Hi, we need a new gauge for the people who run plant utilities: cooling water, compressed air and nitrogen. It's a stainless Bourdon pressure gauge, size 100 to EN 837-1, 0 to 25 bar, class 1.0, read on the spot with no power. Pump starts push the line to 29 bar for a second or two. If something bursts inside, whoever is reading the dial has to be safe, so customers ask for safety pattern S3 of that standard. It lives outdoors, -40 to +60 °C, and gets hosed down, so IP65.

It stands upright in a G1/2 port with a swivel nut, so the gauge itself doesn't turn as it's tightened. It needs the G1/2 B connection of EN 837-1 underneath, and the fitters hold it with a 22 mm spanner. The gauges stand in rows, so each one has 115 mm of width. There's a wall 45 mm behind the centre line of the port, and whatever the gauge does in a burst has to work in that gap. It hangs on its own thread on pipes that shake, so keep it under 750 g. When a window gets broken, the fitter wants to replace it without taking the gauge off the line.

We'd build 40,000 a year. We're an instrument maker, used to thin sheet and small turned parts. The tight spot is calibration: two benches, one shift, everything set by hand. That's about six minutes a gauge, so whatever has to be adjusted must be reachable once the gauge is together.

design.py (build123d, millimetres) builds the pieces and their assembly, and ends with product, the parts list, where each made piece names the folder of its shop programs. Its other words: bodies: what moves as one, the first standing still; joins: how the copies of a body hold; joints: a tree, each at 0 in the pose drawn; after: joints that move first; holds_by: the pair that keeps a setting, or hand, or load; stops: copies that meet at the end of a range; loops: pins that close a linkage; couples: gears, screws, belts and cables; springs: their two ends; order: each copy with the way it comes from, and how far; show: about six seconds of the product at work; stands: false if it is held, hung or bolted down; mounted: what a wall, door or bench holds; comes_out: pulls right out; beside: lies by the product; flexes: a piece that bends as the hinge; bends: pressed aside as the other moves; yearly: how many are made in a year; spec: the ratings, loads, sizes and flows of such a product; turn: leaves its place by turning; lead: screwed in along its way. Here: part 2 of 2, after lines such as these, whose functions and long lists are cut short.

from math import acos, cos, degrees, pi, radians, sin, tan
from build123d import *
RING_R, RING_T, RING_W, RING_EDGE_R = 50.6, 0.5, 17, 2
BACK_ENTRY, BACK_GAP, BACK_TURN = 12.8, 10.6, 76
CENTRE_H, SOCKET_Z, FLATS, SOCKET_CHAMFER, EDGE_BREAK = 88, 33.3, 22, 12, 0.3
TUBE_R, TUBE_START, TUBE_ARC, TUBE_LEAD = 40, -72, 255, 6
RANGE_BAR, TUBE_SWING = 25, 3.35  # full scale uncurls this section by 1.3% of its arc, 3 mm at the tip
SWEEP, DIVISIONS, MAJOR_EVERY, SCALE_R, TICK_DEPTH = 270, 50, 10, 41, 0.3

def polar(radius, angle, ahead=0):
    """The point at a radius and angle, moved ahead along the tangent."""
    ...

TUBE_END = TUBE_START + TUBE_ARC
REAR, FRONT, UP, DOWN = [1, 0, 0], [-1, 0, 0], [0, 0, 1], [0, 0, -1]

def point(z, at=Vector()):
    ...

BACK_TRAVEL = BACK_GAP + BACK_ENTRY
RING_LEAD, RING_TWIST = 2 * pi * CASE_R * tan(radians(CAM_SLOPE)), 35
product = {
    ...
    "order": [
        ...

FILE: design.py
        {"put": ["Bayonet ring-1"], "lead": RING_LEAD, "at": point(0), "path": [[-RING_LEAD * RING_TWIST / 360, 0, 0], [-RING_W, 0, 0]]},
        {"group": "plug", "steps": [{"put": ["Fill plug-1"]}, {"put": ["Vent disc-1"], "from": DOWN, "travel": 5}]},
        {"put": ["@plug"], "from": UP, "travel": 10},
        {"group": "back", "steps": [{"put": ["Blow-out back-1"]}, {"put": ["O-ring-1"], "from": FRONT, "travel": 15}]},
        {"put": ["@back"], "from": REAR, "travel": 20},
    ],
    "show": [
        {"move": {"pressure": TUBE_SWING}, "seconds": 1.6},
        {"move": {"pressure": 0}, "seconds": 1.2},
        {"move": {"back.turn": BACK_TURN}, "seconds": 0.6},
        {"move": {"back.slide": -BACK_TRAVEL}, "seconds": 0.8},
        {"move": {"pressure": TUBE_SWING}, "seconds": 1.4},
        {"move": {"pressure": 0, "back.slide": 0}, "seconds": 0.4},
        {"move": {"back.turn": 0}, "seconds": 0.5},
    ],
    "stands": False,
    "beside": ["Blow-out back-1", "O-ring-1"],
    "mounted": ["Socket-1"],
    "spec": {
        "mates": [["Socket-1", "G1/2"]], "bar": RANGE_BAR, "size": [None, 101, 138.5], "grams": 650, "ip": 65, "range_c": [-40, 60],
        "wetted": ["Socket-1", "Bourdon tube-1", "Tip piece-1"], "meets": ["water", "compressed air", "N2"],
        "work": [{"drive": "pressure", "by": "fluid", "out": "pointer", "travel": SWEEP}],
        "loads": [{"in": "Bourdon tube-1", "bar": 1.3 * RANGE_BAR}],
        # The passage ends shut at the tip piece, and nothing flows out
        "flows": [{"of": "water", "bar": RANGE_BAR, "in": [SOCKET_Z, 0, 1], "out": point(SOCKET_Z, polar(TUBE_R, TUBE_END)), "bore": 2}],
    },
}
